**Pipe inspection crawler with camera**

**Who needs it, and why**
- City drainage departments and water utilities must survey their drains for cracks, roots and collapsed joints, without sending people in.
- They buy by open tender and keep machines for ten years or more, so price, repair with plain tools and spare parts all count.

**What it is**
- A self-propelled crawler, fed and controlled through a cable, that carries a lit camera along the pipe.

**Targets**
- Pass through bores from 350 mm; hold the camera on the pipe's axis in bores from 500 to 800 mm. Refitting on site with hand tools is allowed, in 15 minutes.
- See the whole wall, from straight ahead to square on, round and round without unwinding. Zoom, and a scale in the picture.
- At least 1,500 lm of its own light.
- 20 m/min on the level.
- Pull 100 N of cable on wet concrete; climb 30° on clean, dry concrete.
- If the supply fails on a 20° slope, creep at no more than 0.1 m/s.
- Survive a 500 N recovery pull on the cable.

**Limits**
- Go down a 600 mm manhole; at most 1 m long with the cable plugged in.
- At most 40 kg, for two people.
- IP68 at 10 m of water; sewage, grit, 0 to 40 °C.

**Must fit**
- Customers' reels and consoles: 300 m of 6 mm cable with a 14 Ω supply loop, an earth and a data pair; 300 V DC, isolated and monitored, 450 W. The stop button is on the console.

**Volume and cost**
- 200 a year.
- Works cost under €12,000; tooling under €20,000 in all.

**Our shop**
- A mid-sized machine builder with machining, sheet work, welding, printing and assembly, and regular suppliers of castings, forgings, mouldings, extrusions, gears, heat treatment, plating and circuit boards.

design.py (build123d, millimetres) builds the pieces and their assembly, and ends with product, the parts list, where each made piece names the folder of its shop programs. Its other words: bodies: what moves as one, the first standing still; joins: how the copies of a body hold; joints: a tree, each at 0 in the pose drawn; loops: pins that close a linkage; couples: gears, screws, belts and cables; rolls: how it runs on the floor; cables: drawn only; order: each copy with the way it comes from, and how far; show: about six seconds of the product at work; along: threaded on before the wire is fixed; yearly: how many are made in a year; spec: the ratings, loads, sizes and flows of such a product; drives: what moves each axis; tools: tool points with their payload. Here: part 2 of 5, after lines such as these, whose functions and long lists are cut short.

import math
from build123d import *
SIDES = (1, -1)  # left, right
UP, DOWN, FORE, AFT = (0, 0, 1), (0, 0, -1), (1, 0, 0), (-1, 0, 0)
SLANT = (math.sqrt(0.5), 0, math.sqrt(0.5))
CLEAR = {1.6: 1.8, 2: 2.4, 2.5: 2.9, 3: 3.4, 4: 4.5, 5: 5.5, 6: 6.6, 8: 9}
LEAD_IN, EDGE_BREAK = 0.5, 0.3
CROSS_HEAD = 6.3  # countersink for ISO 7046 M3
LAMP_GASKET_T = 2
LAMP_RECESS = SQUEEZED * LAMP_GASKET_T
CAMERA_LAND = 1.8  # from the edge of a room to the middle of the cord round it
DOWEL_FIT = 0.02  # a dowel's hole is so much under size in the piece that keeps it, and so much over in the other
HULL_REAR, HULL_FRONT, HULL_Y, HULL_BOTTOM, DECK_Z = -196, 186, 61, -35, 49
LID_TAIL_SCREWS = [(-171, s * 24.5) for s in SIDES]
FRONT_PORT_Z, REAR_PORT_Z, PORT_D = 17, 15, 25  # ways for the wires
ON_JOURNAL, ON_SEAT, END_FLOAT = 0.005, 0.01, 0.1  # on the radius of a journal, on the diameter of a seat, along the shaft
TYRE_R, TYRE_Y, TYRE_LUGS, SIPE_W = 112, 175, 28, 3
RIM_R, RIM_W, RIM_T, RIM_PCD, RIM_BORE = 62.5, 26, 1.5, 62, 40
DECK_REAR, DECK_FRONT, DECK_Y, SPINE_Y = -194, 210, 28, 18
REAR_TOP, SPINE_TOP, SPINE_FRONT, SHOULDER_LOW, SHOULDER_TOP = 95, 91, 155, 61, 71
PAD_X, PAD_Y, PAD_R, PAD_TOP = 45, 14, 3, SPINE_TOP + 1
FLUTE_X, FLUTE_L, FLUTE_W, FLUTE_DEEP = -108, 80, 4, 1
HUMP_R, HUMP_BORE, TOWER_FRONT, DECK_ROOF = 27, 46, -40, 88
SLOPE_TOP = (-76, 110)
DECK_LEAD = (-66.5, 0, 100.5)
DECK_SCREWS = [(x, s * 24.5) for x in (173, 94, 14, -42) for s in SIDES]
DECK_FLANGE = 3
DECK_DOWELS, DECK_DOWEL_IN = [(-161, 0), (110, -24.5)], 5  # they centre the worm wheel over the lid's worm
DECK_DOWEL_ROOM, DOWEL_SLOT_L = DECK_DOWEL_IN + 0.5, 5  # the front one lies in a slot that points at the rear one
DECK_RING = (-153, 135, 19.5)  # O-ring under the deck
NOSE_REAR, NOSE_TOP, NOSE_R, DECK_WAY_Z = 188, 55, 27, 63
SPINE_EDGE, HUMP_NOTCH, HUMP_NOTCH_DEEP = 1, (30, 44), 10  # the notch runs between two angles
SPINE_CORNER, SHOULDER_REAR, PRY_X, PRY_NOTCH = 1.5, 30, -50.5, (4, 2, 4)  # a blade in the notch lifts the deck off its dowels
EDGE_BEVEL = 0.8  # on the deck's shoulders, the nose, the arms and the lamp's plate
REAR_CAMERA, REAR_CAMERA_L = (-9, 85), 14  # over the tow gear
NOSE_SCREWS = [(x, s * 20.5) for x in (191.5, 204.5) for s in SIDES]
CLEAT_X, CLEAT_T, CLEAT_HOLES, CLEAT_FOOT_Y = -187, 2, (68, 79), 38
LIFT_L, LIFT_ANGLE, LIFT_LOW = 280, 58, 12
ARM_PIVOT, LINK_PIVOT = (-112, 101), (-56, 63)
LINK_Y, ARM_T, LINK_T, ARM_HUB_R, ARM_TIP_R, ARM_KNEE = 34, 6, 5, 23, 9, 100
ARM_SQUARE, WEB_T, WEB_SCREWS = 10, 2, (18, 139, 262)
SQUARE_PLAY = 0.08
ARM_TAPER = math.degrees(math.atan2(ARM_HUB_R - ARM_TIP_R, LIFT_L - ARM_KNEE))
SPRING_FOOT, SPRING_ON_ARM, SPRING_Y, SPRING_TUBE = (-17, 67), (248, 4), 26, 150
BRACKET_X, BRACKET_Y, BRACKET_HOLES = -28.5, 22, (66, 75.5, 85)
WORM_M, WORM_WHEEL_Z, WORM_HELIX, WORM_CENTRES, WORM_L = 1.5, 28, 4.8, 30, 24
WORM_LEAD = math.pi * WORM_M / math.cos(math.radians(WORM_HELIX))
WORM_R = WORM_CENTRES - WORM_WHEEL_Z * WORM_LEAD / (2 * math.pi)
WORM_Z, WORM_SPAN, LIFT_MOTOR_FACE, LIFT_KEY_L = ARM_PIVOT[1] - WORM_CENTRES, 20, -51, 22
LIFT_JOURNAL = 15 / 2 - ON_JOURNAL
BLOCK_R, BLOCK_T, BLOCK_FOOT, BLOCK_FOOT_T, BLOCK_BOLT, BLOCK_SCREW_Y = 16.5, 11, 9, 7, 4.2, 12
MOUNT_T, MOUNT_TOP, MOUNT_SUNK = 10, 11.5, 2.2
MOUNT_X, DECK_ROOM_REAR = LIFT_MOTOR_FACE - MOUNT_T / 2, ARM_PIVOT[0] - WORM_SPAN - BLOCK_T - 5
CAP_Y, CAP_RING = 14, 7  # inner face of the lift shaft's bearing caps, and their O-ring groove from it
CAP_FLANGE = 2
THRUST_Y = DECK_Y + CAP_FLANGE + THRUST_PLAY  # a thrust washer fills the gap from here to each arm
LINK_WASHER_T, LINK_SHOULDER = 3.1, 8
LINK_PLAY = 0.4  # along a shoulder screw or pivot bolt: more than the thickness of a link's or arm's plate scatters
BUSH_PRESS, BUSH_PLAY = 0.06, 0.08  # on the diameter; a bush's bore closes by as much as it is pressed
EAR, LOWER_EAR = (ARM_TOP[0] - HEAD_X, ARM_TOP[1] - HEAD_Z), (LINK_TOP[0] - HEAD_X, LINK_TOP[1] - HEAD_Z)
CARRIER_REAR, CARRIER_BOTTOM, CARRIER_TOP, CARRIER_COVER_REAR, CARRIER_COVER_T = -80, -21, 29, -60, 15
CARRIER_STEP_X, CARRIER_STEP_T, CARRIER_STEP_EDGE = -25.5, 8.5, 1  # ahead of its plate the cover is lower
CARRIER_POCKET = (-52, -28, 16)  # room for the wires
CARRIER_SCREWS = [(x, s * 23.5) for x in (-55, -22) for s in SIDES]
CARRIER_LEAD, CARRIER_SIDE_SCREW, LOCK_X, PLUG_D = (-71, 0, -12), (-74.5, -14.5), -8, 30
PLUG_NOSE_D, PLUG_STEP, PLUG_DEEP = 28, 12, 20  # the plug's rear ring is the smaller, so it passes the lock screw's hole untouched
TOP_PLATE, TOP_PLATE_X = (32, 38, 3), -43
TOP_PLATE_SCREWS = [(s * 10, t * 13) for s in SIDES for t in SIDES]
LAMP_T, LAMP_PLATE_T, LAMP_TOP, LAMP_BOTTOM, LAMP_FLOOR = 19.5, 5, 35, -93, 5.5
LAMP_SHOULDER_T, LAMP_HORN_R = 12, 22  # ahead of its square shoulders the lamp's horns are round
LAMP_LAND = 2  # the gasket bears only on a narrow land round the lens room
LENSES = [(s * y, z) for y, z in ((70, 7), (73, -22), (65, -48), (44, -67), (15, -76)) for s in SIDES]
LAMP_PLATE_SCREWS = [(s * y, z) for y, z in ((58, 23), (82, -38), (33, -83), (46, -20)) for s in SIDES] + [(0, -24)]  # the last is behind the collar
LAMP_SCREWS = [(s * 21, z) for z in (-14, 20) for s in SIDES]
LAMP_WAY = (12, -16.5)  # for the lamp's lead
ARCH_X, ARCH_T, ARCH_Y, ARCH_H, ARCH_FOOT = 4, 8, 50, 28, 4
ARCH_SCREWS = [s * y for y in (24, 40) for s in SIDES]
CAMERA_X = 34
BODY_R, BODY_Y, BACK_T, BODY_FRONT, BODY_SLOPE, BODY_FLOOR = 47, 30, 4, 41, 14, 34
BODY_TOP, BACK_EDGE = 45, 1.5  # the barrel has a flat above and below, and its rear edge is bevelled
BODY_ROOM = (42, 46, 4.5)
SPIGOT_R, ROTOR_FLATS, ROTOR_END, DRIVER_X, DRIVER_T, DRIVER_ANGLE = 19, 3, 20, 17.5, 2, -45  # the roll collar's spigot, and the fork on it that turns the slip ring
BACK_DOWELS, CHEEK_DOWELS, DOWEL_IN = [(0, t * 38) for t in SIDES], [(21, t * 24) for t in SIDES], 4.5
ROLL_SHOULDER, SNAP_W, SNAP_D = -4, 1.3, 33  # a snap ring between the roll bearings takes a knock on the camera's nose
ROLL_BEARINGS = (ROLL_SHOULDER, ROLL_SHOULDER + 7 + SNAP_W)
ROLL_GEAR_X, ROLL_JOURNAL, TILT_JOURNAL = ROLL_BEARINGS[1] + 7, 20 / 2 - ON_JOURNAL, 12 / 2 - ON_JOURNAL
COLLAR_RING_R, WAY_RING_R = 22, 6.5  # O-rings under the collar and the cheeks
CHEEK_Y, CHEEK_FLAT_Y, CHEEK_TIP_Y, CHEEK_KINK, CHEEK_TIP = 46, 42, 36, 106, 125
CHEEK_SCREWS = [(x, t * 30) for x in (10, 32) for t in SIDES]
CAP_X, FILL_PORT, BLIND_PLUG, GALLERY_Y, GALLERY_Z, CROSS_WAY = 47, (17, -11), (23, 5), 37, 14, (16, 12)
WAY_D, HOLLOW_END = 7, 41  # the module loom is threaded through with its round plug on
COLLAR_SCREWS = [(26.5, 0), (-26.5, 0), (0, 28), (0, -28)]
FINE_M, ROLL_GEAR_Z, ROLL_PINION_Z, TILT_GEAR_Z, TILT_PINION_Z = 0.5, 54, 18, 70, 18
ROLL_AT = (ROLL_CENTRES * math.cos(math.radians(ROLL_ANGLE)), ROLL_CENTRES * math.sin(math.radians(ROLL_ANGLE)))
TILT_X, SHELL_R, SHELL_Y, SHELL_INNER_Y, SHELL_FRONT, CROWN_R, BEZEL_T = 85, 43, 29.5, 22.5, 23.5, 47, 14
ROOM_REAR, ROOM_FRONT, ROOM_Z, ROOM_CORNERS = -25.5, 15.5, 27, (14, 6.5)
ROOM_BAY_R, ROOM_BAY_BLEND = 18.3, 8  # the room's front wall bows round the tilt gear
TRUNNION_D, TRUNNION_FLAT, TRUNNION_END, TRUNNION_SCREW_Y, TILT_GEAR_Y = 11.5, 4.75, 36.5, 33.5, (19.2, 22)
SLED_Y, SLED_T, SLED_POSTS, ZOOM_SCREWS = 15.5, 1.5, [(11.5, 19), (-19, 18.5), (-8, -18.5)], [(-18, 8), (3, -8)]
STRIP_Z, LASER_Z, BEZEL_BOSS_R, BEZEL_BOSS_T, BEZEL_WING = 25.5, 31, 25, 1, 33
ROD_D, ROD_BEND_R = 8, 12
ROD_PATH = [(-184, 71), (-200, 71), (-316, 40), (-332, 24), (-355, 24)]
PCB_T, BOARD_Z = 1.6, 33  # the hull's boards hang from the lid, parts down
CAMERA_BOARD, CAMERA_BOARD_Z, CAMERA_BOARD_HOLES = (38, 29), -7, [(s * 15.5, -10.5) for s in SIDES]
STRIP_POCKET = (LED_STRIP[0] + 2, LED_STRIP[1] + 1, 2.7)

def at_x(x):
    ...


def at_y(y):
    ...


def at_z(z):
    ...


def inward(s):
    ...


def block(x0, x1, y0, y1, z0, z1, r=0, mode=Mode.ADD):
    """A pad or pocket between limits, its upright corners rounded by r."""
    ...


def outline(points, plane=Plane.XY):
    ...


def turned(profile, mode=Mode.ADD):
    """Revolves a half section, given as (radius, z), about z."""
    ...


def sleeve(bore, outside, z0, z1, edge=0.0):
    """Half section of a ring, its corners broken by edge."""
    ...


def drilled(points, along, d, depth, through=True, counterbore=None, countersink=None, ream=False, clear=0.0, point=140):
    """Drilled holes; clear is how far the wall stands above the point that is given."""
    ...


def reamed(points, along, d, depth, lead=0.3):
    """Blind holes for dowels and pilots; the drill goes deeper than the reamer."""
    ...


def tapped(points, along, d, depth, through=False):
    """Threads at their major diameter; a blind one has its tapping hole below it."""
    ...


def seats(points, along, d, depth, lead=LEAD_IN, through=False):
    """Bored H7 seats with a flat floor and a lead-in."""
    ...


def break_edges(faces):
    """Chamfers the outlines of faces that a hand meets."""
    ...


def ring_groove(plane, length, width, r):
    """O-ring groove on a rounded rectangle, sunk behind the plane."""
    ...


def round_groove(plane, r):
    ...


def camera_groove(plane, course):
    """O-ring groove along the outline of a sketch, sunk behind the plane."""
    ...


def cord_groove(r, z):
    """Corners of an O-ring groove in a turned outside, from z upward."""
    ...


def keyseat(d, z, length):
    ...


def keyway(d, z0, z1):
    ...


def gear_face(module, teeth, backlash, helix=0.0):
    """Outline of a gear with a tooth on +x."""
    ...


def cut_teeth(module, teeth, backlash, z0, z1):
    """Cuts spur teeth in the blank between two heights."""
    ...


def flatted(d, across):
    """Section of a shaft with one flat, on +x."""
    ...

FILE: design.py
def make_big_tyre():
    with BuildPart() as tyre:
        with BuildSketch(Plane.XZ):
            with BuildLine():
                bead, crown = RIM_W - 4.2, TYRE_R - 6
                Polyline((RIM_R + 0.3, bead + 3), (RIM_R - 3, bead + 0.9), (51.3, bead - 0.3), (51.3, 16), (RIM_R, 18))
                ThreePointArc((RIM_R + 0.3, bead + 3), (81, 33), (99, 27))
                TangentArc((crown, 0), (99, 27), tangent=(0, 1))
                ThreePointArc((RIM_R, 18), (81, 29), (96, 24))
                TangentArc((crown - 4, 0), (96, 24), tangent=(0, 1))
                mirror(about=Plane.XZ)
            make_face()
        revolve(axis=Axis.Z)
        pitch, top = 360 / TYRE_LUGS, TYRE_R
        turned([(top - 7, -1.2), (top - 1.5, -0.6), (top - 1.5, 0.6), (top - 7, 1.2)])  # rib on the mould's parting line
        rows = [  # section, where it starts and how far it runs, in pitches
            ([(top - 8, 2), (top, 2), (top - 1, 15), (top - 9.5, 14)], 0.0, 0.62),
            ([(top - 10.5, 15.5), (top - 1.5, 16.5), (top - 5.5, 31), (top - 13, 35), (top - 24, 34), (top - 24, 30.5), (top - 15, 26)], 0.4, 0.58),
        ]
        lugs = []
        for s in SIDES:
            for section, start, run in rows:
                lug = Solid.revolve(Face(Wire.make_polygon([(r, 0, s * z) for r, z in section])), run * pitch, Axis.Z)
                lug -= Solid.make_box(top - 12, SIPE_W, 80, Plane((0, -SIPE_W / 2, -40))).rotate(Axis.Z, run * pitch / 2)  # a sipe parts each block on the sidewall
                lugs += [lug.rotate(Axis.Z, (k + start + (s < 0) / 2) * pitch) for k in range(TYRE_LUGS)]
        add(lugs)
    return tyre.part


def make_tyre_valve():
    with BuildPart() as valve:
        with BuildLine(Plane.XZ) as stem:
            FilletPolyline((56.2, 8.5), (38, 8.5), (39, 38), radius=4.5)
        with BuildSketch(Plane(stem.line @ 0, z_dir=stem.line % 0)):
            Circle(3.6)
            Circle(1.5, mode=Mode.SUBTRACT)
        sweep()
    return valve.part


# ---------------------------------------------------------------- lift housing and its drive


def make_deck():
    px, pz = ARM_PIVOT
    foot = (SLOPE_TOP[0] + SLOPE_TOP[1] - SPINE_TOP, SPINE_TOP)
    rear_dowel, front_dowel = DECK_DOWELS
    with BuildPart() as deck:
        with BuildSketch(Plane.XZ) as side:
            add(outline([(DECK_REAR, DECK_Z), (HULL_FRONT, DECK_Z), (HULL_FRONT, NOSE_TOP), (DECK_FRONT, NOSE_TOP), (DECK_FRONT, SHOULDER_TOP), (SHOULDER_REAR, SHOULDER_TOP), (-5, SHOULDER_LOW), (TOWER_FRONT, SHOULDER_LOW), (TOWER_FRONT, SPINE_TOP), foot, SLOPE_TOP, (px, SLOPE_TOP[1]), (px, REAR_TOP), (DECK_REAR, REAR_TOP)]))
            with Locations(ARM_PIVOT):
                Circle(HUMP_R)
            fillet([side.vertices().sort_by_distance((*corner, 0))[0] for corner in (foot, (px - HUMP_R, REAR_TOP), (px + HUMP_R, SLOPE_TOP[1]))], 4.2)
            fillet(side.vertices().sort_by_distance((-5, SHOULDER_LOW, 0))[0], 10)
        extrude(amount=DECK_Y, both=True)
        chamfer(deck.faces().filter_by(Axis.Z).filter_by_position(Axis.Z, SHOULDER_TOP - 0.1, SHOULDER_TOP + 0.1).edges().sort_by(Axis.X)[1:], EDGE_BEVEL)
        with BuildPart() as spine:
            block(TOWER_FRONT, SPINE_FRONT, -SPINE_Y, SPINE_Y, DECK_Z, SPINE_TOP)
            chamfer(spine.edges().filter_by(Axis.Z).group_by(Axis.X)[-1], SPINE_CORNER)
            chamfer(spine.edges().group_by(Axis.Z)[-1].sort_by(Axis.X)[1:], SPINE_EDGE)
        block(TOWER_FRONT, BRACKET_X + 5.5, -BRACKET_Y, BRACKET_Y, DECK_Z, SPINE_TOP)
        block(-PAD_X, PAD_X, -PAD_Y, PAD_Y, SPINE_TOP, PAD_TOP, PAD_R)
        break_edges(deck.faces().filter_by(Axis.Z).filter_by_position(Axis.Z, PAD_TOP - 0.1, PAD_TOP + 0.1))
        block(DECK_ROOM_REAR, LIFT_MOTOR_FACE + 7, -17, 17, DECK_Z, DECK_ROOF, 6.5, Mode.SUBTRACT)  # worm drive
        block(LIFT_MOTOR_FACE, 131, -12.5, 12.5, DECK_Z, DECK_ROOF, 6.5, Mode.SUBTRACT)  # motor and wires
        ring_groove(Plane(((DECK_RING[0] + DECK_RING[1]) / 2, 0, DECK_Z), FORE, DOWN), DECK_RING[1] - DECK_RING[0], 2 * DECK_RING[2], 8)
        for x, y in DECK_SCREWS:
            block(x - 5.5, x + 5.5, y - math.copysign(5.5, y), y + math.copysign(15, y), DECK_Z + DECK_FLANGE, PAD_TOP, 5.4, Mode.SUBTRACT)
            if not TOWER_FRONT < x < SPINE_FRONT:  # the spine shields the other pockets' rims
                chamfer(deck.edges(Select.NEW).group_by(Axis.Z)[-1], EDGE_BREAK)
        for x, y in LID_TAIL_SCREWS:  # reliefs over the lid's last screws
            block(x - 5.5, x + 5.5, y - math.copysign(5.5, y), y + math.copysign(15, y), DECK_Z, SHOULDER_TOP, 5.4, Mode.SUBTRACT)
        flanks = deck.edges().group_by(Axis.Y)
        bevelled = deck.faces().filter_by(GeomType.PLANE).filter_by(lambda face: 0.1 < abs(face.normal_at().Y) < 0.9).edges()
        rear = deck.edges().group_by(Axis.X)[0].sort_by(Axis.Z).last
        chamfer([edge for edge in (*flanks[0], *flanks[-1], rear) if edge not in bevelled], EDGE_BREAK)
        drilled([(x, y, DECK_Z) for x, y in DECK_SCREWS], UP, CLEAR[4], DECK_FLANGE)
        reamed([(*rear_dowel, DECK_Z)], UP, 4 + DOWEL_FIT, DECK_DOWEL_ROOM)
        with BuildSketch(at_z(DECK_Z)):
            with Locations(front_dowel):
                SlotOverall(DOWEL_SLOT_L, 4 + DOWEL_FIT, rotation=math.degrees(math.atan2(front_dowel[1] - rear_dowel[1], front_dowel[0] - rear_dowel[0])))
        extrude(amount=DECK_DOWEL_ROOM, mode=Mode.SUBTRACT)
        chamfer(deck.edges(Select.LAST).group_by(Axis.Z)[0], EDGE_BREAK)
        for s in SIDES:
            with BuildSketch(at_y(s * DECK_Y)):
                with Locations((FLUTE_X, SHOULDER_LOW)):
                    SlotCenterToCenter(FLUTE_L, FLUTE_W)
            extrude(amount=FLUTE_DEEP, dir=inward(s), mode=Mode.SUBTRACT)
            chamfer(deck.edges(Select.LAST).group_by(Axis.Y)[-1 if s > 0 else 0], EDGE_BREAK)
            block(PRY_X - PRY_NOTCH[0] / 2, PRY_X + PRY_NOTCH[0] / 2, s * (DECK_Y - PRY_NOTCH[1]), s * (DECK_Y + 5), DECK_Z, DECK_Z + PRY_NOTCH[2], 1.6, Mode.SUBTRACT)
            seats([(px, s * DECK_Y, pz)], inward(s), HUMP_BORE, DECK_Y, through=True)
            tapped([(LINK_PIVOT[0], s * DECK_Y, LINK_PIVOT[1])], inward(s), 5, 8)
            tapped([(BRACKET_X, s * BRACKET_Y, z) for z in BRACKET_HOLES], inward(s), 3, 7)
            tapped([(CLEAT_X, s * DECK_Y, z) for z in CLEAT_HOLES], inward(s), 3, 7.5)
        with BuildSketch(at_y(DECK_Y)):
            ends = [(px + (HUMP_R + 0.6) * math.cos(math.radians(a)), pz + (HUMP_R + 0.6) * math.sin(math.radians(a))) for a in HUMP_NOTCH]
            SlotArc(Edge.make_line(*ends), 3.6)
        extrude(amount=HUMP_NOTCH_DEEP, dir=inward(1), mode=Mode.SUBTRACT)
        drilled([(x, y, SHOULDER_TOP) for x, y in NOSE_SCREWS], DOWN, CLEAR[3], SHOULDER_TOP - NOSE_TOP, counterbore=(6, 7))
        tapped([(DECK_FRONT, 0, DECK_WAY_Z)], AFT, 8, 8.6)
        drilled([(DECK_FRONT, 0, DECK_WAY_Z)], AFT, 6.8, DECK_FRONT - 131)  # the damp air leaves here when the hull is purged
        drilled([(DECK_REAR, *REAR_CAMERA)], FORE, 16, REAR_CAMERA_L, through=False, point=118)
        drilled([(DECK_REAR, *REAR_CAMERA)], FORE, 8, DECK_ROOM_REAR + 2 - DECK_REAR, through=False)
        drilled([(DECK_REAR, 0, ROD_PATH[0][1])], FORE, ROD_D + 0.2, ROD_PATH[0][0] - DECK_REAR + 0.2, through=False)
        tapped([DECK_LEAD], tuple(-v for v in SLANT), 12, 25, through=True)
    return deck.part


def nose_face(x, r, top):
    with BuildSketch(at_x(x)) as face:
        with Locations((0, FRONT_PORT_Z)):
            Circle(r)
            Rectangle(2 * r, top - FRONT_PORT_Z, align=(Align.CENTER, Align.MIN))
    return face.sketch


def make_nose():
    """Caps the hull's front socket, which serves attachments."""
    with BuildPart() as nose:
        extrude(nose_face(NOSE_REAR, NOSE_R, NOSE_TOP), DECK_FRONT - NOSE_REAR)
        with BuildSketch(at_x(DECK_FRONT)) as panel:
            add(Plane.YZ.to_local_coords(nose_face(0, NOSE_R - 5, NOSE_TOP - 6)))
            fillet(panel.vertices().group_by(Axis.Y)[-1], 4.5)
        extrude(amount=-1.5, mode=Mode.SUBTRACT)
        chamfer(nose.faces().sort_by(Axis.X)[-1].edges(), EDGE_BEVEL)
        seats([(NOSE_REAR, 0, FRONT_PORT_Z)], FORE, PLUG_D + 0.1, 7)
        tapped([(x, y, NOSE_TOP) for x, y in NOSE_SCREWS], DOWN, 3, 8.5)
    return nose.part


def make_screw_cap():
    barbs = [p for z in (-3.5, -2) for p in ((2.7, z), (3.25, z + 1.1), (2.7, z + 1.1))]
    with BuildPart() as cap:
        turned([(0, -3.5), *barbs, (2.7, 0), (5.5, 0), (5.5, 1), (4.9, 1.6), (0, 1.6)])
    return cap.part


def make_deck_cleat():
    """Its upright lies against y = 0, its foot on z = 0."""
    t = CLEAT_T
    with BuildPart() as cleat:
        with BuildSketch(Plane.YZ) as section:
            add(outline([(0, 0), (16, 0), (16, t), (t, t), (t, 36), (0, 36)]))
            fillet(section.vertices().sort_by_distance((t, t, 0))[0], t)
            fillet(section.vertices().sort_by_distance((0, 0, 0))[0], 2 * t)
        extrude(amount=6, both=True)
        drilled([(0, 0, z - DECK_Z) for z in CLEAT_HOLES], (0, 1, 0), CLEAR[3], t)
        drilled([(0, CLEAT_FOOT_Y - DECK_Y, 0)], UP, CLEAR[4], t)
    return cleat.part


BLOCK_BASE = DECK_Z - WORM_Z  # blocks and mount stand on the lid; their bores lie along z, and -y is down


def make_worm_block():
    """Its foot reaches under the worm, so that the worm's thrust can't tip it; a spring pin takes the shear."""
    with BuildPart() as pillow:
        with BuildSketch():
            Circle(BLOCK_R)
            Rectangle(2 * BLOCK_R, -BLOCK_BASE, align=(Align.CENTER, Align.MAX))
        extrude(amount=BLOCK_T)
        block(-BLOCK_R, BLOCK_R, BLOCK_BASE, BLOCK_BASE + BLOCK_FOOT_T, -BLOCK_FOOT, 0)
        seats([(0, 0, 0)], UP, 26 + ON_SEAT, 8, 0.3)
        drilled([(0, 0, 8)], UP, 20, BLOCK_T - 8)
        drilled([(s * BLOCK_SCREW_Y, BLOCK_BASE, -BLOCK_BOLT) for s in SIDES], (0, 1, 0), CLEAR[4], BLOCK_FOOT_T)
        drilled([(0, BLOCK_BASE, -BLOCK_BOLT)], (0, 1, 0), 5, BLOCK_FOOT_T)
    return pillow.part


def make_lift_motor_mount():
    with BuildPart() as mount:
        block(-BLOCK_R, BLOCK_R, BLOCK_BASE, MOUNT_TOP, 0, MOUNT_T)
        drilled([(s * BLOCK_SCREW_Y, MOUNT_TOP, MOUNT_T / 2) for s in SIDES], (0, -1, 0), CLEAR[4], MOUNT_TOP - BLOCK_BASE)
        seats([(0, 0, MOUNT_T)], DOWN, 12.04, 2.5, 0.3)
        drilled([(0, 0, MOUNT_T - 2.5)], DOWN, 8, MOUNT_T - 2.5)
        drilled([(s * 6, t * 6, 0) for s in SIDES for t in SIDES], UP, CLEAR[2], MOUNT_T, counterbore=(4.2, MOUNT_SUNK))
    return mount.part


WORM_BACKLASH, WORM_JOURNAL, WORM_TAIL, WORM_END = 0.06, 10 / 2 + ON_JOURNAL, WORM_SPAN + 8, 39.5


def make_worm():
    """Single start, right hand; its lead angle is under 5 degrees, so it holds the lift without a brake."""
    tip, root, half, slope = WORM_R + WORM_M, WORM_R - 1.25 * WORM_M, WORM_L / 2, math.tan(math.radians(20))
    width = lambda r: WORM_LEAD / 4 + WORM_BACKLASH / 2 + (r - WORM_R) * slope
    gap = Face(Wire.make_polygon([(root, 0, -width(root)), (tip + 0.3, 0, -width(tip + 0.3)), (tip + 0.3, 0, width(tip + 0.3)), (root, 0, width(root))]))
    one_turn = Solid.sweep(gap, Wire([Edge.make_helix(WORM_LEAD, WORM_LEAD, WORM_R)]), is_frenet=True)
    side = [(tip, half), (6.9, half), (6.3, half + 0.6), (6.3, WORM_SPAN), (WORM_JOURNAL, WORM_SPAN), (WORM_JOURNAL, WORM_TAIL - 0.4), (4.6, WORM_TAIL)]
    with BuildPart() as worm:
        turned([(0, -WORM_TAIL), *[(r, -z) for r, z in reversed(side)], *side, (3.99, WORM_TAIL), (3.99, WORM_END - 0.4), (3.6, WORM_END), (0, WORM_END)])
        for k in range(-4, 4):
            add(one_turn.moved(Pos(0, 0, k * WORM_LEAD)), mode=Mode.SUBTRACT)
        block(3.5, 5, -4, 4, 31, 40, mode=Mode.SUBTRACT)
    return worm.part


WORM_WHEEL_W, WORM_WHEEL_BACKLASH = 12, 0.06


def hobbed_gap(z):
    """Section of a tooth gap at height z: what the worm's thread sweeps out there as the two roll on each other."""
    slope, screw_on, pitch_r = math.tan(math.radians(20)), WORM_LEAD / (2 * math.pi), WORM_CENTRES - WORM_R
    tip, root, out = math.sqrt((WORM_R + WORM_M) ** 2 - z * z), math.sqrt((WORM_R + 1.25 * WORM_M) ** 2 - z * z), WORM_R - 1.1 * WORM_M
    flanks = []
    for s in SIDES:
        points = []
        for u in (tip, (tip + out) / 2, out):  # from the worm's axis
            r = math.hypot(u, z)
            thread = s * (WORM_LEAD / 4 + WORM_WHEEL_BACKLASH / 2 - (r - WORM_R) * slope) + screw_on * math.atan2(z, u)
            touch = (u - WORM_R) / (s * slope * u / r + screw_on * z / r**2)
            points.append(Vector(WORM_CENTRES - u, touch).rotate(Axis.Z, math.degrees((thread - touch) / pitch_r)))
        flanks.append([p + (0, 0, z) for p in (points[0].normalized() * (WORM_CENTRES - root), *points)])
    a, b = flanks
    return Wire([Edge.make_line(*a[:2]), Edge.make_three_point_arc(*a[1:]), Edge.make_line(a[3], b[3]), Edge.make_three_point_arc(*b[:0:-1]), Edge.make_line(b[1], b[0]), Edge.make_line(b[0], a[0])])


def make_worm_wheel():
    """Throated and plunge-hobbed: its teeth wrap round the worm, which bears along a line."""
    half, end = WORM_WHEEL_W / 2, CAP_Y - END_FLOAT
    gap = Solid.make_loft([hobbed_gap(k * (half + 0.1) / 2) for k in range(-2, 3)])
    hub = [(7.5, end), (9.5, end), (9.5, end - 0.5), (12, end - 0.5), (12, half), (HUMP_BORE / 2 - 0.25, half)]
    with BuildPart() as wheel:
        turned([*hub, *[(r, -z) for r, z in reversed(hub)]])
        Torus(WORM_CENTRES, WORM_R - WORM_M, mode=Mode.SUBTRACT)
        add([gap.rotate(Axis.Z, 360 * (k + 0.5) / WORM_WHEEL_Z) for k in range(WORM_WHEEL_Z)], mode=Mode.SUBTRACT)
        keyway(15, -end, end)
    return wheel.part


def make_lift_shaft():
    end = LINK_Y + ARM_T - 0.3
    with BuildPart() as shaft:
        turned([(0, -end), (LIFT_JOURNAL, -end), (LIFT_JOURNAL, end), (0, end)])
        for s in SIDES:
            with BuildSketch(at_z(s * LINK_Y)):
                Circle(8)
                Rectangle(ARM_SQUARE - SQUARE_PLAY, ARM_SQUARE - SQUARE_PLAY, mode=Mode.SUBTRACT)
            extrude(amount=s * ARM_T, mode=Mode.SUBTRACT)
            tapped([(0, 0, s * end)], (0, 0, -s), 5, 12)
        keyseat(15, 0, LIFT_KEY_L)
    return shaft.part


def make_lift_cap():
    """Carries a bearing and a lip seal of the lift shaft."""
    r, face = HUMP_BORE / 2 + 0.02, DECK_Y - CAP_Y
    with BuildPart() as cap:
        turned([(14.4, 0), (r - 0.5, 0), (r, 0.8), *cord_groove(r, CAP_RING), (r, face), (25, face), (25, face + CAP_FLANGE - 0.5), (24.5, face + CAP_FLANGE), (13, face + CAP_FLANGE), (13, 7), (14 - ON_SEAT / 2, 7), (14 - ON_SEAT / 2, 0.4)])
    return cap.part


def make_thrust_washer():
    """Between a lift cap and its arm: the two locate the lift shaft. It is relieved over the lip seal, and keeps grit off it."""
    t = LINK_Y - THRUST_Y
    with BuildPart() as washer:
        turned([(14, 0), (19.5, 0), (19.5, t), (7.55, t), (7.55, 0.8), (7.85, 0.5), (13.5, 0.5)])
    return washer.part


def make_lift_motor():
    with BuildPart() as motor:
        turned([(3.1, 2), (6, 2), (6, 0), (11, 0), (11, -76), (0, -76), (0, -5), (3.1, -5)])
        with GridLocations(12, 12, 2, 2):
            Cylinder(1, 10, mode=Mode.SUBTRACT)
    return motor.part


COUPLING_SCREWS = [(4.5, 3.5), (13.5, 2.5)]  # along the coupling, and the height of the flat under each


def make_coupling():
    with BuildPart() as coupling:
        turned(sleeve(0, 14, 0, 18))
        for z, d, across, deep in ((0, 8, 7.5, 8.5), (18, 6, 5.5, -8.5)):
            with BuildSketch(at_z(z)):
                flatted(d, across)
            extrude(amount=deep, mode=Mode.SUBTRACT)
        for z, _ in COUPLING_SCREWS:
            drilled([(7, 0, z)], AFT, 3, 5)
    return coupling.part


# ---------------------------------------------------------------- lift links


def arm_back(u):
    """Height of the arm's back edge over its pivot line."""
    return ARM_HUB_R - max(u - ARM_KNEE, 0) * math.tan(math.radians(ARM_TAPER))


def into_back(u):
    lean = math.radians(ARM_TAPER) * (u > ARM_KNEE)
    return -math.sin(lean), -math.cos(lean), 0


def make_lift_arm():
    middle = lambda u: (u, arm_back(u) - ARM_TIP_R)
    with BuildPart() as arm:
        with BuildSketch() as side:
            add(outline([(0, ARM_HUB_R), (0, 0), (8.5, -21.4), (72, 4), (ARM_KNEE + 8, arm_back(ARM_KNEE + 8) - 2 * ARM_TIP_R), (LIFT_L, -ARM_TIP_R), (LIFT_L, ARM_TIP_R), (ARM_KNEE, ARM_HUB_R)]))
            fillet(side.vertices().sort_by_distance((72, 4, 0))[0], 60)
            Circle(ARM_HUB_R)
            with Locations((LIFT_L, 0)):
                Circle(ARM_TIP_R)
            for u0, u1 in ((101, 128), (151, 182), (204, 235)):
                SlotCenterPoint(middle((u0 + u1) / 2), middle(u1), 10, mode=Mode.SUBTRACT)
            with BuildSketch(mode=Mode.SUBTRACT) as window:
                add(outline([(27, -5), (86, 11), (86, 19), (27, 18)]))
                fillet(window.vertices().group_by(Axis.X)[0], 8)
                fillet(window.vertices().group_by(Axis.X)[-1], 4.2)
        extrude(amount=ARM_T)
        chamfer(arm.faces().filter_by(Axis.Z).edges(), EDGE_BEVEL)
        block(-ARM_SQUARE / 2, ARM_SQUARE / 2, -ARM_SQUARE / 2, ARM_SQUARE / 2, 0, ARM_T, mode=Mode.SUBTRACT)
        drilled([(LIFT_L, 0, ARM_T)], DOWN, 11, ARM_T, ream=True)
        drilled([(*SPRING_ON_ARM, ARM_T), (*middle(193), ARM_T)], DOWN, 4.2, ARM_T)
        for u in WEB_SCREWS:
            tapped([(u, arm_back(u), ARM_T / 2)], into_back(u), 3, 7.5)
    return arm.part


WEB_FROM, WEB_TO = 6, 268


def make_arm_web():
    """Ties the backs of the two arms together."""
    lean, t = math.radians(ARM_TAPER), WEB_T
    end = (WEB_TO, arm_back(WEB_TO))
    with BuildPart() as web:
        with BuildSketch() as section:
            add(outline([(WEB_FROM, ARM_HUB_R), (ARM_KNEE, ARM_HUB_R), end, (end[0] + t * math.sin(lean), end[1] + t * math.cos(lean)), (ARM_KNEE + t * math.tan(lean / 2), ARM_HUB_R + t), (WEB_FROM, ARM_HUB_R + t)]))
            fillet(section.vertices().sort_by_distance((ARM_KNEE, ARM_HUB_R + t, 0))[0], 2 * t)
            fillet(section.vertices().sort_by_distance((ARM_KNEE, ARM_HUB_R, 0))[0], t)
        extrude(amount=LINK_Y + ARM_T, both=True)
        block(WEB_FROM, 22, ARM_HUB_R, ARM_HUB_R + t, -DECK_Y - 3, DECK_Y + 3, mode=Mode.SUBTRACT)  # clears the hump
        for u in WEB_SCREWS:
            drilled([(u, arm_back(u), s * (LINK_Y + ARM_T / 2)) for s in SIDES], tuple(-v for v in into_back(u)), 3.2, t)
    return web.part


def make_lattice_link():
    """Bowed, so that it clears the gas spring's bracket when the lift is down."""
    with BuildLine() as spine:
        crown = ThreePointArc((75, 22.5), (LIFT_L / 2, 25), (LIFT_L - 75, 22.5))
        TangentArc(crown @ 0, (0, 0), tangent=-(crown % 0))
        TangentArc(crown @ 1, (LIFT_L, 0), tangent=crown % 1)
    path = Wire(spine.edges())
    with BuildPart() as link:
        with BuildSketch():
            for edge in spine.edges():
                SlotArc(edge, 16)
            for k in range(5):
                SlotArc(Edge.make_three_point_arc(*[path @ (0.1 + 0.171 * k + 0.058 * i) for i in range(3)]), 8.5, mode=Mode.SUBTRACT)
        extrude(amount=LINK_T)
        drilled([(0, 0, LINK_T), (LIFT_L, 0, LINK_T)], DOWN, 8, LINK_T, ream=True)
    return link.part


def pivot_bush(pin, outside, flange, length, gap):
    """Its flange fills the gap between a link and what the link is pinned to."""
    r, seat = (pin + BUSH_PLAY + BUSH_PRESS) / 2, (outside + BUSH_PRESS) / 2
    with BuildPart() as bush:
        turned([(r, -gap), (flange / 2, -gap), (flange / 2, 0), (seat, 0), (seat, length - 0.4), (outside / 2 - 0.2, length), (r, length)])
    return bush.part


def make_arm_bush():
    return pivot_bush(8, 11, 17, ARM_T, LINK_Y - DECK_Y - END_FLOAT)


def make_link_bush():
    return pivot_bush(6, 8, 14, LINK_T, LINK_SHOULDER - LINK_T - LINK_PLAY)


def make_link_washer():
    """A broad steel seat for the shoulder screw, whose narrow shoulder would sink into aluminium."""
    with BuildPart() as washer:
        turned(sleeve(5.1, 14, 0, LINK_WASHER_T))
    return washer.part


PIVOT_SHOULDER = LINK_Y + ARM_T + LINK_PLAY - DECK_Y


def make_pivot_bolt():
    """Its shoulder seats on z = 0."""
    top = PIVOT_SHOULDER + 4.5
    with BuildPart() as bolt:
        turned([(0, -11), (2.3, -11), (3, -10.3), (3, -2), (2.3, -2), (2.3, 0), (3.7, 0), (4, 0.3), (4, PIVOT_SHOULDER), (8.2, PIVOT_SHOULDER), (8.2, top - 0.7), (7, top), (0, top)])
        with BuildSketch(at_z(PIVOT_SHOULDER)):
            Circle(9)
            RegularPolygon(7, 6, major_radius=False, mode=Mode.SUBTRACT)
        extrude(amount=5, mode=Mode.SUBTRACT)
    return bolt.part


def make_end_washer():
    with BuildPart() as washer:
        turned([(CLEAR[5] / 2, 0), (11, 0), (11, 1.6), (10.6, 2), (CLEAR[5] / 2, 2)])
    return washer.part


EYE_W, EAR_Y = 6.8, 29.7


def spring_bracket(s):
    with BuildPart() as bracket:
        block(BRACKET_X - 5.5, BRACKET_X + 4.5, s * BRACKET_Y, s * 33, SHOULDER_LOW + 0.5, SPINE_TOP - 1)
        with BuildSketch(at_y(s * 33)):
            SlotCenterPoint(((BRACKET_X + SPRING_FOOT[0]) / 2, SPRING_FOOT[1]), SPRING_FOOT, 11)
        extrude(amount=33 - EAR_Y, dir=inward(s))
        drilled([(BRACKET_X, s * 33, z) for z in BRACKET_HOLES], inward(s), CLEAR[3], 33 - BRACKET_Y, counterbore=(6, 2.6))
        drilled([(SPRING_FOOT[0], s * 33, SPRING_FOOT[1])], inward(s), 4.2, 33 - EAR_Y)
    return bracket.part


def make_left_spring_bracket():
    return spring_bracket(1)


def make_right_spring_bracket():
    return spring_bracket(-1)


def make_spring_pin():
    """A headed barrel for the eye of a gas spring, drawn up by an M4 screw; its end is z = 0."""
    with BuildPart() as pin:
        turned([(0, -9.2), (4.5, -9.2), (4.5, -7.4), (3, -7.4), (3, -0.3), (2.7, 0), (0, 0)])
        tapped([(0, 0, 0)], DOWN, 4, 9.2, through=True)
    return pin.part


def make_spring_spacer():
    with BuildPart() as spacer:
        turned(sleeve(4.2, 9, 0, LINK_Y - EAR_Y))
    return spacer.part


def spring_eye():
    with BuildSketch(Plane.XZ) as eye:
        Circle(5.5)
        Circle(3.05, mode=Mode.SUBTRACT)
    extrude(eye.sketch, EYE_W / 2, both=True)


def make_spring_tube():
    """6 x 15 gas spring: its eye is the origin, and the tube hangs down."""
    with BuildPart() as tube:
        turned([(0, -4.5), (3, -4.5), (3, -11), (6.5, -11), (7.5, -12), (7.5, 14 - SPRING_TUBE), (6.8, 13 - SPRING_TUBE), (7.5, 12 - SPRING_TUBE), (7.5, -SPRING_TUBE), (3.05, -SPRING_TUBE), (3.05, -40), (0, -40)])
        spring_eye()
    return tube.part


def make_spring_rod():
    with BuildPart() as rod:
        turned([(0, 4.5), (3.3, 4.5), (3.3, 7), (4, 7), (4, 16), (3, 16), (3, 125), (0, 125)])
        spring_eye()
    return rod.part


# ---------------------------------------------------------------- carrier and lamp

CARRIER_RING = (CARRIER_POCKET[1] - CARRIER_POCKET[0] + 6, 2 * CARRIER_POCKET[2] + 6, 9.5)
CARRIER_RING_X = (CARRIER_POCKET[0] + CARRIER_POCKET[1]) / 2

def make_carrier():
    x0, x1, y = CARRIER_POCKET
    with BuildPart() as carrier:
        with BuildSketch(Plane.XZ) as side:
            add(outline([(CARRIER_REAR, CARRIER_BOTTOM), (0, CARRIER_BOTTOM), (0, CARRIER_TOP), (CARRIER_REAR, CARRIER_TOP)]))
            fillet(side.vertices().sort_by_distance((CARRIER_REAR, CARRIER_BOTTOM, 0))[0], 6)
            with Locations(EAR):
                Circle(ARM_TIP_R)
                Rectangle(2 * ARM_TIP_R, ARM_TIP_R, align=(Align.CENTER, Align.MAX))
        extrude(amount=DECK_Y, both=True)
        block(x0, x1, -y, y, CARRIER_BOTTOM + 2.5, CARRIER_TOP, 6.5, Mode.SUBTRACT)
        seats([(0, 0, 0)], AFT, PLUG_D, PLUG_STEP + 0.3)
        seats([(-PLUG_STEP - 0.3, 0, 0)], AFT, PLUG_NOSE_D, PLUG_DEEP - PLUG_STEP - 0.3, 0.8)
        drilled([(-PLUG_DEEP, 0, 0)], AFT, 16, -PLUG_DEEP - x1)
        drilled([(0, *LAMP_WAY)], AFT, 4.5, 4 - x1, through=False)
        tapped([(0, y, z) for y, z in LAMP_SCREWS], AFT, 4, 10)
        tapped([(x, y, CARRIER_TOP) for x, y in CARRIER_SCREWS], DOWN, 3, 7.5)
        tapped([(LOCK_X, 0, CARRIER_TOP)], DOWN, 5, CARRIER_TOP - PLUG_D / 2 + 0.5, through=True)
        drilled([CARRIER_LEAD], SLANT, 10, 32, counterbore=(20, 0), clear=12)
        tapped([CARRIER_LEAD], SLANT, 12, 12.5)
        for s in SIDES:
            tapped([(EAR[0], s * DECK_Y, EAR[1])], inward(s), 6, 13)
            tapped([(LOWER_EAR[0], s * DECK_Y, LOWER_EAR[1])], inward(s), 5, 8)
            tapped([(CARRIER_SIDE_SCREW[0], s * DECK_Y, CARRIER_SIDE_SCREW[1])], inward(s), 4, 8)
    return carrier.part


def make_carrier_cover():
    t = CARRIER_COVER_T
    with BuildPart() as cover:
        block(CARRIER_COVER_REAR, CARRIER_STEP_X, -DECK_Y, DECK_Y, 0, t)
        chamfer(cover.edges().group_by(Axis.Z)[-1].sort_by(Axis.X)[-1], CARRIER_STEP_EDGE)
        block(CARRIER_STEP_X, -0.2, -DECK_Y, DECK_Y, 0, CARRIER_STEP_T)
        tapped([(TOP_PLATE_X + x, y, t) for x, y in TOP_PLATE_SCREWS], DOWN, 3, 6)
        ring_groove(Plane((CARRIER_RING_X, 0, 0), FORE, DOWN), *CARRIER_RING)
        for x, y in CARRIER_SCREWS:
            top = t if x < CARRIER_STEP_X else CARRIER_STEP_T
            drilled([(x, y, top)], DOWN, CLEAR[3], top, counterbore=(6, top - 6))
        drilled([(LOCK_X, 0, CARRIER_STEP_T)], DOWN, CLEAR[5], CARRIER_STEP_T)
    return cover.part


def make_carrier_plate():
    """Blanks the seat for an attachment on top of the carrier."""
    length, width, t = TOP_PLATE
    with BuildPart() as plate:
        block(-length / 2, length / 2, -width / 2, width / 2, 0, t, 7)
        drilled([(x, y, t) for x, y in TOP_PLATE_SCREWS], DOWN, CLEAR[3], t, countersink=CROSS_HEAD)
    return plate.part


def lamp_face(less=0.0, horn=0.0):
    """The lamp's outline, y to the right: a U with a flattened bottom."""
    with BuildSketch() as face:
        with BuildLine():
            Polyline((89, -27), (87, 22), (58, LAMP_TOP), (0, LAMP_TOP))
            corner = TangentArc((89, -27), (60, -77), tangent=(0, -1))
            ThreePointArc(corner @ 1, (31, -89.2), (0, LAMP_BOTTOM))
            mirror(about=Plane.YZ)
        make_face()
        if horn:
            fillet([v for v in face.vertices() if 0 < v.Y < LAMP_TOP - 1], horn)
        if less:
            offset(amount=-less)
    return face.sketch


def lens_band(width):
    """A band through the centres of the lenses."""
    row = [p for p in LENSES if p[0] > 0] + [p for p in reversed(LENSES) if p[0] < 0]
    with BuildSketch() as band:
        for a, b in zip(row, row[1:]):
            SlotCenterPoint(((a[0] + b[0]) / 2, (a[1] + b[1]) / 2), b, width)
    return band.sketch


def lens_room(more=0.0):
    """Room for the board, the lenses and the lead"""
    with BuildSketch() as room:
        add(lens_band(15 + 2 * more))
        with Locations(*LENSES):
            Circle(11.5 + more)
        SlotCenterPoint((LAMP_WAY[0], -43), LAMP_WAY, 5.2 + 2 * more)
    return room.sketch


def make_lamp_body():
    with BuildPart() as lamp:
        with BuildSketch(at_x(0)):
            add(lamp_face())
        extrude(amount=LAMP_SHOULDER_T)
        with BuildSketch(at_x(0)):
            add(lamp_face(horn=LAMP_HORN_R))
        extrude(amount=LAMP_T)
        for more, deep in ((LAMP_LAND + 0.2, LAMP_RECESS), (0, LAMP_T - LAMP_FLOOR)):  # the plate seats on the metal round the gasket's recess
            with BuildSketch(at_x(LAMP_T)):
                add(lens_room(more))
            extrude(amount=-deep, mode=Mode.SUBTRACT)
        seats([(LAMP_T, 0, 0)], AFT, PLUG_D + 0.1, LAMP_T, 0.3, through=True)
        drilled([(LAMP_FLOOR, *LAMP_WAY)], AFT, 4.5, LAMP_FLOOR)
        drilled([(LAMP_T, y, z) for y, z in LAMP_SCREWS], AFT, CLEAR[4], LAMP_T, counterbore=(7.5, 8))
        tapped([(LAMP_T, y, z) for y, z in LAMP_PLATE_SCREWS], AFT, 3, 8.2)
        tapped([(ARCH_X + ARCH_T / 2, y, LAMP_TOP) for y in ARCH_SCREWS], DOWN, 3, 7.5)
    return lamp.part


def lamp_plate_face():
    with BuildSketch() as face:
        add(lamp_face(1, LAMP_HORN_R))
        with Locations((0, 41)):
            RectangleRounded(98, 100, 10, mode=Mode.SUBTRACT)
            Rectangle(200, 20, mode=Mode.SUBTRACT)
        fillet([v for v in face.vertices() if v.Y > 30 and abs(v.X) < 50], 12)
        Circle(PLUG_D / 2 + 0.3, mode=Mode.SUBTRACT)
    return face.sketch


def make_lamp_plate():
    t = LAMP_PLATE_T
    with BuildPart() as plate:
        extrude(lamp_plate_face(), t)
        chamfer(plate.edges().group_by(Axis.Z)[-1], EDGE_BEVEL)
        drilled([(y, z, t) for y, z in LENSES], DOWN, 20, t, countersink=24)
        drilled([(y, z, t) for y, z in LAMP_PLATE_SCREWS], DOWN, CLEAR[3], t, countersink=CROSS_HEAD)
    return plate.part


def make_lamp_gasket():
    with BuildPart() as gasket:
        extrude(lens_room(LAMP_LAND), LAMP_GASKET_T)
        drilled([(y, z, 0) for y, z in LENSES], UP, 19, LAMP_GASKET_T)
    return gasket.part


def make_lamp_board():
    with BuildPart() as board:
        extrude(lens_band(14), PCB_T)
    return board.part


def make_lamp_lens():
    """Collimator for a 3030 LED; its foot stands on the board and its rim presses the gasket."""
    high = LAMP_T - LAMP_RECESS - LAMP_FLOOR - PCB_T
    with BuildPart() as lens:
        turned([(3.2, 0), (4.2, 0), (10.2, high - 1.5), (11, high - 1.5), (11, high), (9.4, high), (9.4, high + 4.4), (5, high + 5.2), (0, high + 5.5), (0, 3), (3.2, 3)])
    return lens.part


def make_guard_arch():
    """Guards the camera against the crown of a pipe."""
    with BuildPart() as arch:
        with BuildSketch():
            with BuildLine():
                ThreePointArc((-ARCH_Y, 1.5), (0, ARCH_H), (ARCH_Y, 1.5))
                Polyline((ARCH_Y, 1.5), (ARCH_Y, 0), (-ARCH_Y, 0), (-ARCH_Y, 1.5))
            make_face()
            with Locations((-8.5, 14), (8.5, 14)):
                RectangleRounded(11.5, 17, 2.7, mode=Mode.SUBTRACT)
        extrude(amount=ARCH_T)
        drilled([(y, ARCH_H, ARCH_T / 2) for y in ARCH_SCREWS], (0, -1, 0), CLEAR[3], ARCH_H, counterbore=(6, ARCH_H - ARCH_FOOT))
    return arch.part


# ---------------------------------------------------------------- camera


def barrel_section(plane, y0, y1):
    with BuildSketch(plane) as section:
        Circle(BODY_R)
        with Locations(((y0 + y1) / 2, 0)):
            Rectangle(abs(y1 - y0), 2 * BODY_TOP, mode=Mode.INTERSECT)
    return section.sketch


def camera_barrel(x0, x1, y0, y1):
    """A length of the round body, between two upright planes."""
    extrude(barrel_section(at_x(x0), y0, y1), x1 - x0)


def make_camera_back():
    with BuildPart() as back:
        camera_barrel(0, BACK_T, -CHEEK_FLAT_Y, CHEEK_FLAT_Y)
        chamfer(back.faces().sort_by(Axis.X)[0].edges(), BACK_EDGE)
        seats([(0, 0, 0)], FORE, 2 * SPIGOT_R + 0.04, BACK_T, through=True)
        round_groove(Plane(origin=(0, 0, 0), z_dir=AFT), COLLAR_RING_R)
        drilled([(0, y, z) for y, z in COLLAR_SCREWS], FORE, CLEAR[3], BACK_T)
        drilled([(0, y, z) for y, z in BACK_DOWELS], FORE, 3 + DOWEL_FIT, BACK_T, ream=True)
    return back.part


def body_room(more=0.0):
    width, height, r = BODY_ROOM
    with BuildSketch() as room:
        RectangleRounded(width + 2 * more, height + 2 * more, r + more)
    return room.sketch


def make_camera_body():
    top = BODY_R + 1
    with BuildPart() as body:
        camera_barrel(BACK_T, BODY_FRONT, -BODY_Y, BODY_Y)
        for t in SIDES:
            extrude(outline([(BODY_FRONT, t * (top - BODY_SLOPE)), (BODY_FRONT, t * top), (BODY_FRONT - BODY_SLOPE, t * top)], Plane.XZ), BODY_Y, both=True, mode=Mode.SUBTRACT)
        camera_groove(Plane((BACK_T, 0, 0), (0, 1, 0), AFT), body_room(CAMERA_LAND))
        with BuildSketch(at_x(BACK_T)):
            add(body_room())
        extrude(amount=BODY_FLOOR - BACK_T, mode=Mode.SUBTRACT)
        for s, (x, z) in zip(SIDES, (FILL_PORT, CROSS_WAY)):
            round_groove(Plane(origin=(x, s * BODY_Y, z), z_dir=inward(-s)), WAY_RING_R)
        tapped([(BACK_T, y, z) for y, z in COLLAR_SCREWS], FORE, 3, 8)
        reamed([(BACK_T, y, z) for y, z in BACK_DOWELS], FORE, 3 - DOWEL_FIT, DOWEL_IN)
        reamed([(BODY_FLOOR, *ROLL_AT)], FORE, 4 + DOWEL_FIT, 2, 0)  # for the roll motor's pilot
        tapped([(BODY_FLOOR, ROLL_AT[0] + s * 6.8, ROLL_AT[1]) for s in SIDES] + [(BODY_FLOOR, y, CAMERA_BOARD_Z + z) for y, z in CAMERA_BOARD_HOLES], FORE, 2, 4.6)
        for s in SIDES:
            tapped([(x, s * BODY_Y, z) for x, z in CHEEK_SCREWS], inward(s), 3, 7.5)
            reamed([(x, s * BODY_Y, z) for x, z in CHEEK_DOWELS], inward(s), 3 - DOWEL_FIT, DOWEL_IN)
        drilled([(CROSS_WAY[0], -BODY_Y, CROSS_WAY[1])], inward(-1), WAY_D, 9)
        drilled([(FILL_PORT[0], BODY_Y, FILL_PORT[1])], inward(1), 5.5, 9, ream=True)  # for the check valve
    return body.part


def cheek(s):
    """The features that both cheeks of the fork share."""
    camera_barrel(BACK_T, CHEEK_TIP, s * BODY_Y, s * CHEEK_Y)
    steps = [(0, CHEEK_FLAT_Y), (64, CHEEK_FLAT_Y), (68, CHEEK_Y), (88, CHEEK_Y), (CHEEK_KINK, CHEEK_TIP_Y), (CHEEK_TIP, CHEEK_TIP_Y), (CHEEK_TIP, 50), (0, 50)]
    with BuildSketch() as flats:
        add(outline([(x, s * y) for x, y in steps]))
        fillet([flats.vertices().sort_by_distance((x, s * y, 0))[0] for x, y in (steps[1], steps[4])], 3)
    extrude(flats.sketch, 50, both=True, mode=Mode.SUBTRACT)
    with BuildSketch(Plane.XZ) as side:
        add(outline([(0, -40), (CHEEK_KINK, -40), (CHEEK_TIP, -33), (CHEEK_TIP, 33), (CHEEK_KINK, 40), (0, 40)]))
        fillet(side.vertices().group_by(Axis.X)[-1], 9)
    extrude(side.sketch, 50, both=True, mode=Mode.INTERSECT)
    tapped([(CAP_X, s * CHEEK_FLAT_Y, 0)], inward(s), 3, 7)
    drilled([(x, s * 39, z) for x, z in CHEEK_SCREWS], inward(s), CLEAR[3], 39 - BODY_Y, counterbore=(6, 6.5))
    drilled([(x, s * BODY_Y, t * 20.5) for x in (109, 118) for t in SIDES], inward(-s), 2.5, CHEEK_TIP_Y - BODY_Y, countersink=4)
    reamed([(x, s * BODY_Y, z) for x, z in CHEEK_DOWELS], inward(-s), 3 + DOWEL_FIT, 4)


TRUNNION_SCREW_Z, CHEEK_UNDER = -14, -36
SPOT_FACE_D, SPOT_FACE_Z = 5, -30  # in the barrel's underside, so that the drill starts square


def make_left_cheek():
    """It slides onto the geared trunnion, and a set screw from below locks that by its flat."""
    with BuildPart() as left:
        cheek(1)
        seats([(TILT_X, BODY_Y, 0)], inward(-1), TRUNNION_D + DOWEL_FIT, TRUNNION_END + 0.5 - BODY_Y)
        drilled([(TILT_X, TRUNNION_SCREW_Y, CHEEK_UNDER)], UP, 4, TRUNNION_SCREW_Z - CHEEK_UNDER, through=False, counterbore=(SPOT_FACE_D, SPOT_FACE_Z - CHEEK_UNDER))
        tapped([(TILT_X, TRUNNION_SCREW_Y, TRUNNION_SCREW_Z)], UP, 3, -TRUNNION_SCREW_Z - TRUNNION_FLAT, through=True)
        with BuildSketch(at_y(CHEEK_FLAT_Y)):
            with Locations(BLIND_PLUG):
                Circle(5)
        extrude(amount=-1.5)
        tapped([(FILL_PORT[0], CHEEK_FLAT_Y, FILL_PORT[1])], inward(1), 6, CHEEK_FLAT_Y - BODY_Y, through=True)
    return left.part


GALLERY_MOUTH, GALLERY_WAY = (BACK_T, -GALLERY_Y, GALLERY_Z), Vector(TILT_X - BACK_T, 0, -GALLERY_Z)
GALLERY_TURN = math.degrees(math.atan2(-GALLERY_WAY.Z, -GALLERY_WAY.X))


def make_right_cheek():
    """A gallery leads the wires from the body to the hollow trunnion; its mouth is plugged."""
    with BuildPart() as right:
        cheek(-1)
        seats([(TILT_X, -BODY_Y, 0)], inward(1), TRUNNION_D - DOWEL_FIT, HOLLOW_END - BODY_Y)
        drilled([GALLERY_MOUTH], tuple(GALLERY_WAY.normalized()), WAY_D, GALLERY_WAY.length - 2, through=False, clear=1)
        drilled([(CROSS_WAY[0], -BODY_Y, CROSS_WAY[1])], inward(1), WAY_D, 7, through=False)
    return right.part


def make_cheek_cap():
    with BuildPart() as cap:
        turned([(CLEAR[3] / 2, 0), (17, 0), (17, 2.2), (16.2, 3), (3, 3), (3, 1.5), (CLEAR[3] / 2, 1.5)])
        drilled([(s * 6, 0, 3) for s in SIDES], DOWN, 1.6, 1.4, through=False)
    return cap.part


def make_fill_plug():
    with BuildPart() as plug:
        turned([(0, -9), (2.3, -9), (3, -8.3), (3, -2), (2.3, -2), (2.3, 0), (6, 0), (6, 2), (5.4, 2.6), (0, 2.6)])
        block(-7, 7, -0.8, 0.8, 1.4, 3, mode=Mode.SUBTRACT)
    return plug.part


def make_roll_collar():
    """Houses the roll seal and both roll bearings, and turns with the camera."""
    seat, end, groove = 16 - ON_SEAT / 2, ROLL_GEAR_X, (ROLL_BEARINGS[1], ROLL_BEARINGS[1] - SNAP_W)
    with BuildPart() as collar:
        turned([(15, -9), (31, -9), (32, -8), (32, 0), (SPIGOT_R, 0), (SPIGOT_R, end - 0.5), (SPIGOT_R - 0.5, end), (16.4, end), (seat, end - 0.4), (seat, ROLL_SHOULDER), (15, ROLL_SHOULDER)])
        turned(sleeve(0, SNAP_D, *groove), Mode.SUBTRACT)
        drilled([(y, z, -9) for y, z in COLLAR_SCREWS], UP, CLEAR[3], 9, counterbore=(6.4, 3.2))
    return collar.part


def make_rotor_driver():
    """A ring on the roll collar's spigot. Its fork reaches over the roll gear and turns the slip ring's rotor by two flats."""
    inside, outside, half, top = SPIGOT_R + 0.15, SPIGOT_R + 1.5, 3.5, DRIVER_X + DRIVER_T
    with BuildPart() as driver:
        turned(sleeve(2 * inside, 2 * outside, BACK_T + 0.8, ROLL_GEAR_X))
        chamfer(driver.edges().filter_by(GeomType.CIRCLE).group_by(Axis.Z)[0].sort_by(SortBy.RADIUS)[0], 0.3)
        block(SPIGOT_R - 2.4, outside - 0.4, -half, half, ROLL_GEAR_X, top)
        block(-2.5, SPIGOT_R, -half, half, DRIVER_X, top)
        block(-2.5, 3, -ROTOR_FLATS / 2 - 0.1, ROTOR_FLATS / 2 + 0.1, DRIVER_X, top, mode=Mode.SUBTRACT)
    return driver.part


def make_roll_spacer():
    with BuildPart() as spacer:
        turned(sleeve(20.1, 23, 0, SNAP_W))
    return spacer.part


PLUG_RINGS, PLUG_RADII = (-51.5, -22), [d / 2 - 0.02 for d in (PLUG_NOSE_D, PLUG_D)]
SPINDLE_BACK, SPINDLE_STEP, ROLL_TRACK, ROLL_GEAR_SEAT = -CAMERA_X - PLUG_DEEP, -CAMERA_X - PLUG_STEP, (11, -9.6), 9.52


def make_roll_spindle():
    """The camera's plug: O-rings seal it in the carrier and the lamp, and the lock screw clocks it by a flat."""
    (nose, r), end = PLUG_RADII, ROLL_GEAR_X + 5
    plug = [(nose - 0.8, SPINDLE_BACK), (nose, SPINDLE_BACK + 1.5), *cord_groove(nose, PLUG_RINGS[0]), (nose, SPINDLE_STEP), (r - 0.4, SPINDLE_STEP), (r, SPINDLE_STEP + 0.4), *cord_groove(r, PLUG_RINGS[1]), (r, ROLL_TRACK[1])]
    journal = [ROLL_TRACK, (ROLL_TRACK[0], ROLL_SHOULDER - 0.5), (10.7, ROLL_SHOULDER), (ROLL_JOURNAL, ROLL_SHOULDER), (ROLL_JOURNAL, ROLL_GEAR_X - 0.4), (9.7, ROLL_GEAR_X - 0.1), (ROLL_GEAR_SEAT, ROLL_GEAR_X - 0.1)]
    with BuildPart() as spindle:
        turned([(6.28, SPINDLE_BACK), *plug, *journal, (ROLL_GEAR_SEAT, end - 0.4), (9.2, end), (6.28, end)])
        block(-10, 10, 13, 16, LOCK_X - CAMERA_X - 3, LOCK_X - CAMERA_X + 3, mode=Mode.SUBTRACT)
    return spindle.part


FINE_BACKLASH = 0.04


def make_roll_gear():
    tip = FINE_M * (ROLL_GEAR_Z / 2 + 1)
    with BuildPart() as gear:
        turned([(9.8, 0), (11.5, 0), (11.5, 1), (tip, 1), (tip, 5), (9.5, 5), (9.5, 0.3)])
        cut_teeth(FINE_M, ROLL_GEAR_Z, FINE_BACKLASH, 1, 5)
    return gear.part


def make_pinion():
    """Bonded on the 3 mm D shaft of the roll motor and of the tilt motor."""
    with BuildPart() as pinion:
        with BuildSketch():
            add(gear_face(FINE_M, ROLL_PINION_Z, FINE_BACKLASH))
            with BuildSketch(mode=Mode.SUBTRACT):
                flatted(3.04, 2.54)
        extrude(amount=3.2)
    return pinion.part


def make_roll_motor():
    """Worm gearmotor: its base is z = 0, with a pilot under the shaft; the shaft points up and its motor lies along -x."""
    with BuildPart() as motor:
        block(-9.5, 9.5, -6, 6, 0, 12, 1.5)
        with BuildSketch(at_x(-9.5)):
            with Locations((0, 6)):
                Circle(5.8)
        extrude(amount=-19)
        turned(sleeve(0, 4, -1.5, 0))
        drilled([(s * 6.8, 0, 12) for s in SIDES], DOWN, 2.2, 12)
        drilled([(0, 0, 12)], DOWN, 3.1, 6)
    return motor.part


def make_tilt_motor():
    with BuildPart() as motor:
        block(-6, 6, -5, 5, -30, 0, 1)
        turned(sleeve(0, 4, 0, SLED_T - 0.3))
        drilled([(0, 0, SLED_T)], DOWN, 3.1, SLED_T + 5)
        drilled([(s * 4.5, 0, 0) for s in SIDES], DOWN, 1.6, 3)
    return motor.part


def crowned(y0, y1):
    """Half section of the tilt module across its axis: x is the radius."""
    with BuildSketch() as half:
        with Locations((SHELL_R - CROWN_R, 0)):
            Circle(CROWN_R)
        with Locations((0, y0)):
            Rectangle(2 * SHELL_R, y1 - y0, align=(Align.MIN, Align.MIN), mode=Mode.INTERSECT)
    return half.sketch


def shell_section(x, y0, y1):
    with BuildSketch(Plane((x, 0, 0), x_dir=UP, z_dir=AFT)) as section:
        add(crowned(y0, y1))
        mirror(about=Plane.YZ)
    return section.sketch


def shell_blank(y0, y1, front):
    extrude(shell_section(0, y0, y1), front, dir=FORE)
    revolve(Plane((0, 0, 0), x_dir=DOWN, z_dir=FORE) * crowned(y0, y1), Axis.Y, 180)


def shell_room(more=0.0):
    with BuildSketch() as room:
        with Locations((ROOM_REAR - more, 0)):
            Rectangle(ROOM_FRONT - ROOM_REAR + 2 * more, 2 * (ROOM_Z + more), align=(Align.MIN, Align.CENTER))
        for end, r in zip((0, -1), ROOM_CORNERS):
            fillet(room.vertices().group_by(Axis.X)[end], r + more)
        with Locations(Rot(0, 0, 180)):
            Circle(ROOM_BAY_R + more)
        fillet(room.vertices().group_by(Axis.X)[-1].sort_by_distance((0, 0, 0))[:2], ROOM_BAY_BLEND - more)
    return room.sketch


def bezel_course():
    """The bezel's O-ring runs round the window and both LED strips, and is waisted to pass inside the screws"""
    y, z = STRIP_POCKET[0] / 2 + CAMERA_LAND, STRIP_Z + STRIP_POCKET[1] / 2 + CAMERA_LAND
    quarter = [(21.5, 14.5), (y, 21.5), (y, z)]
    half = [*[(a, -b) for a, b in reversed(quarter)], *quarter]
    with BuildSketch() as course:
        add(outline([*half, *[(-a, -b) for a, b in half]]))
        fillet(course.vertices(), STRIP_POCKET[2] + CAMERA_LAND)
    return course.sketch
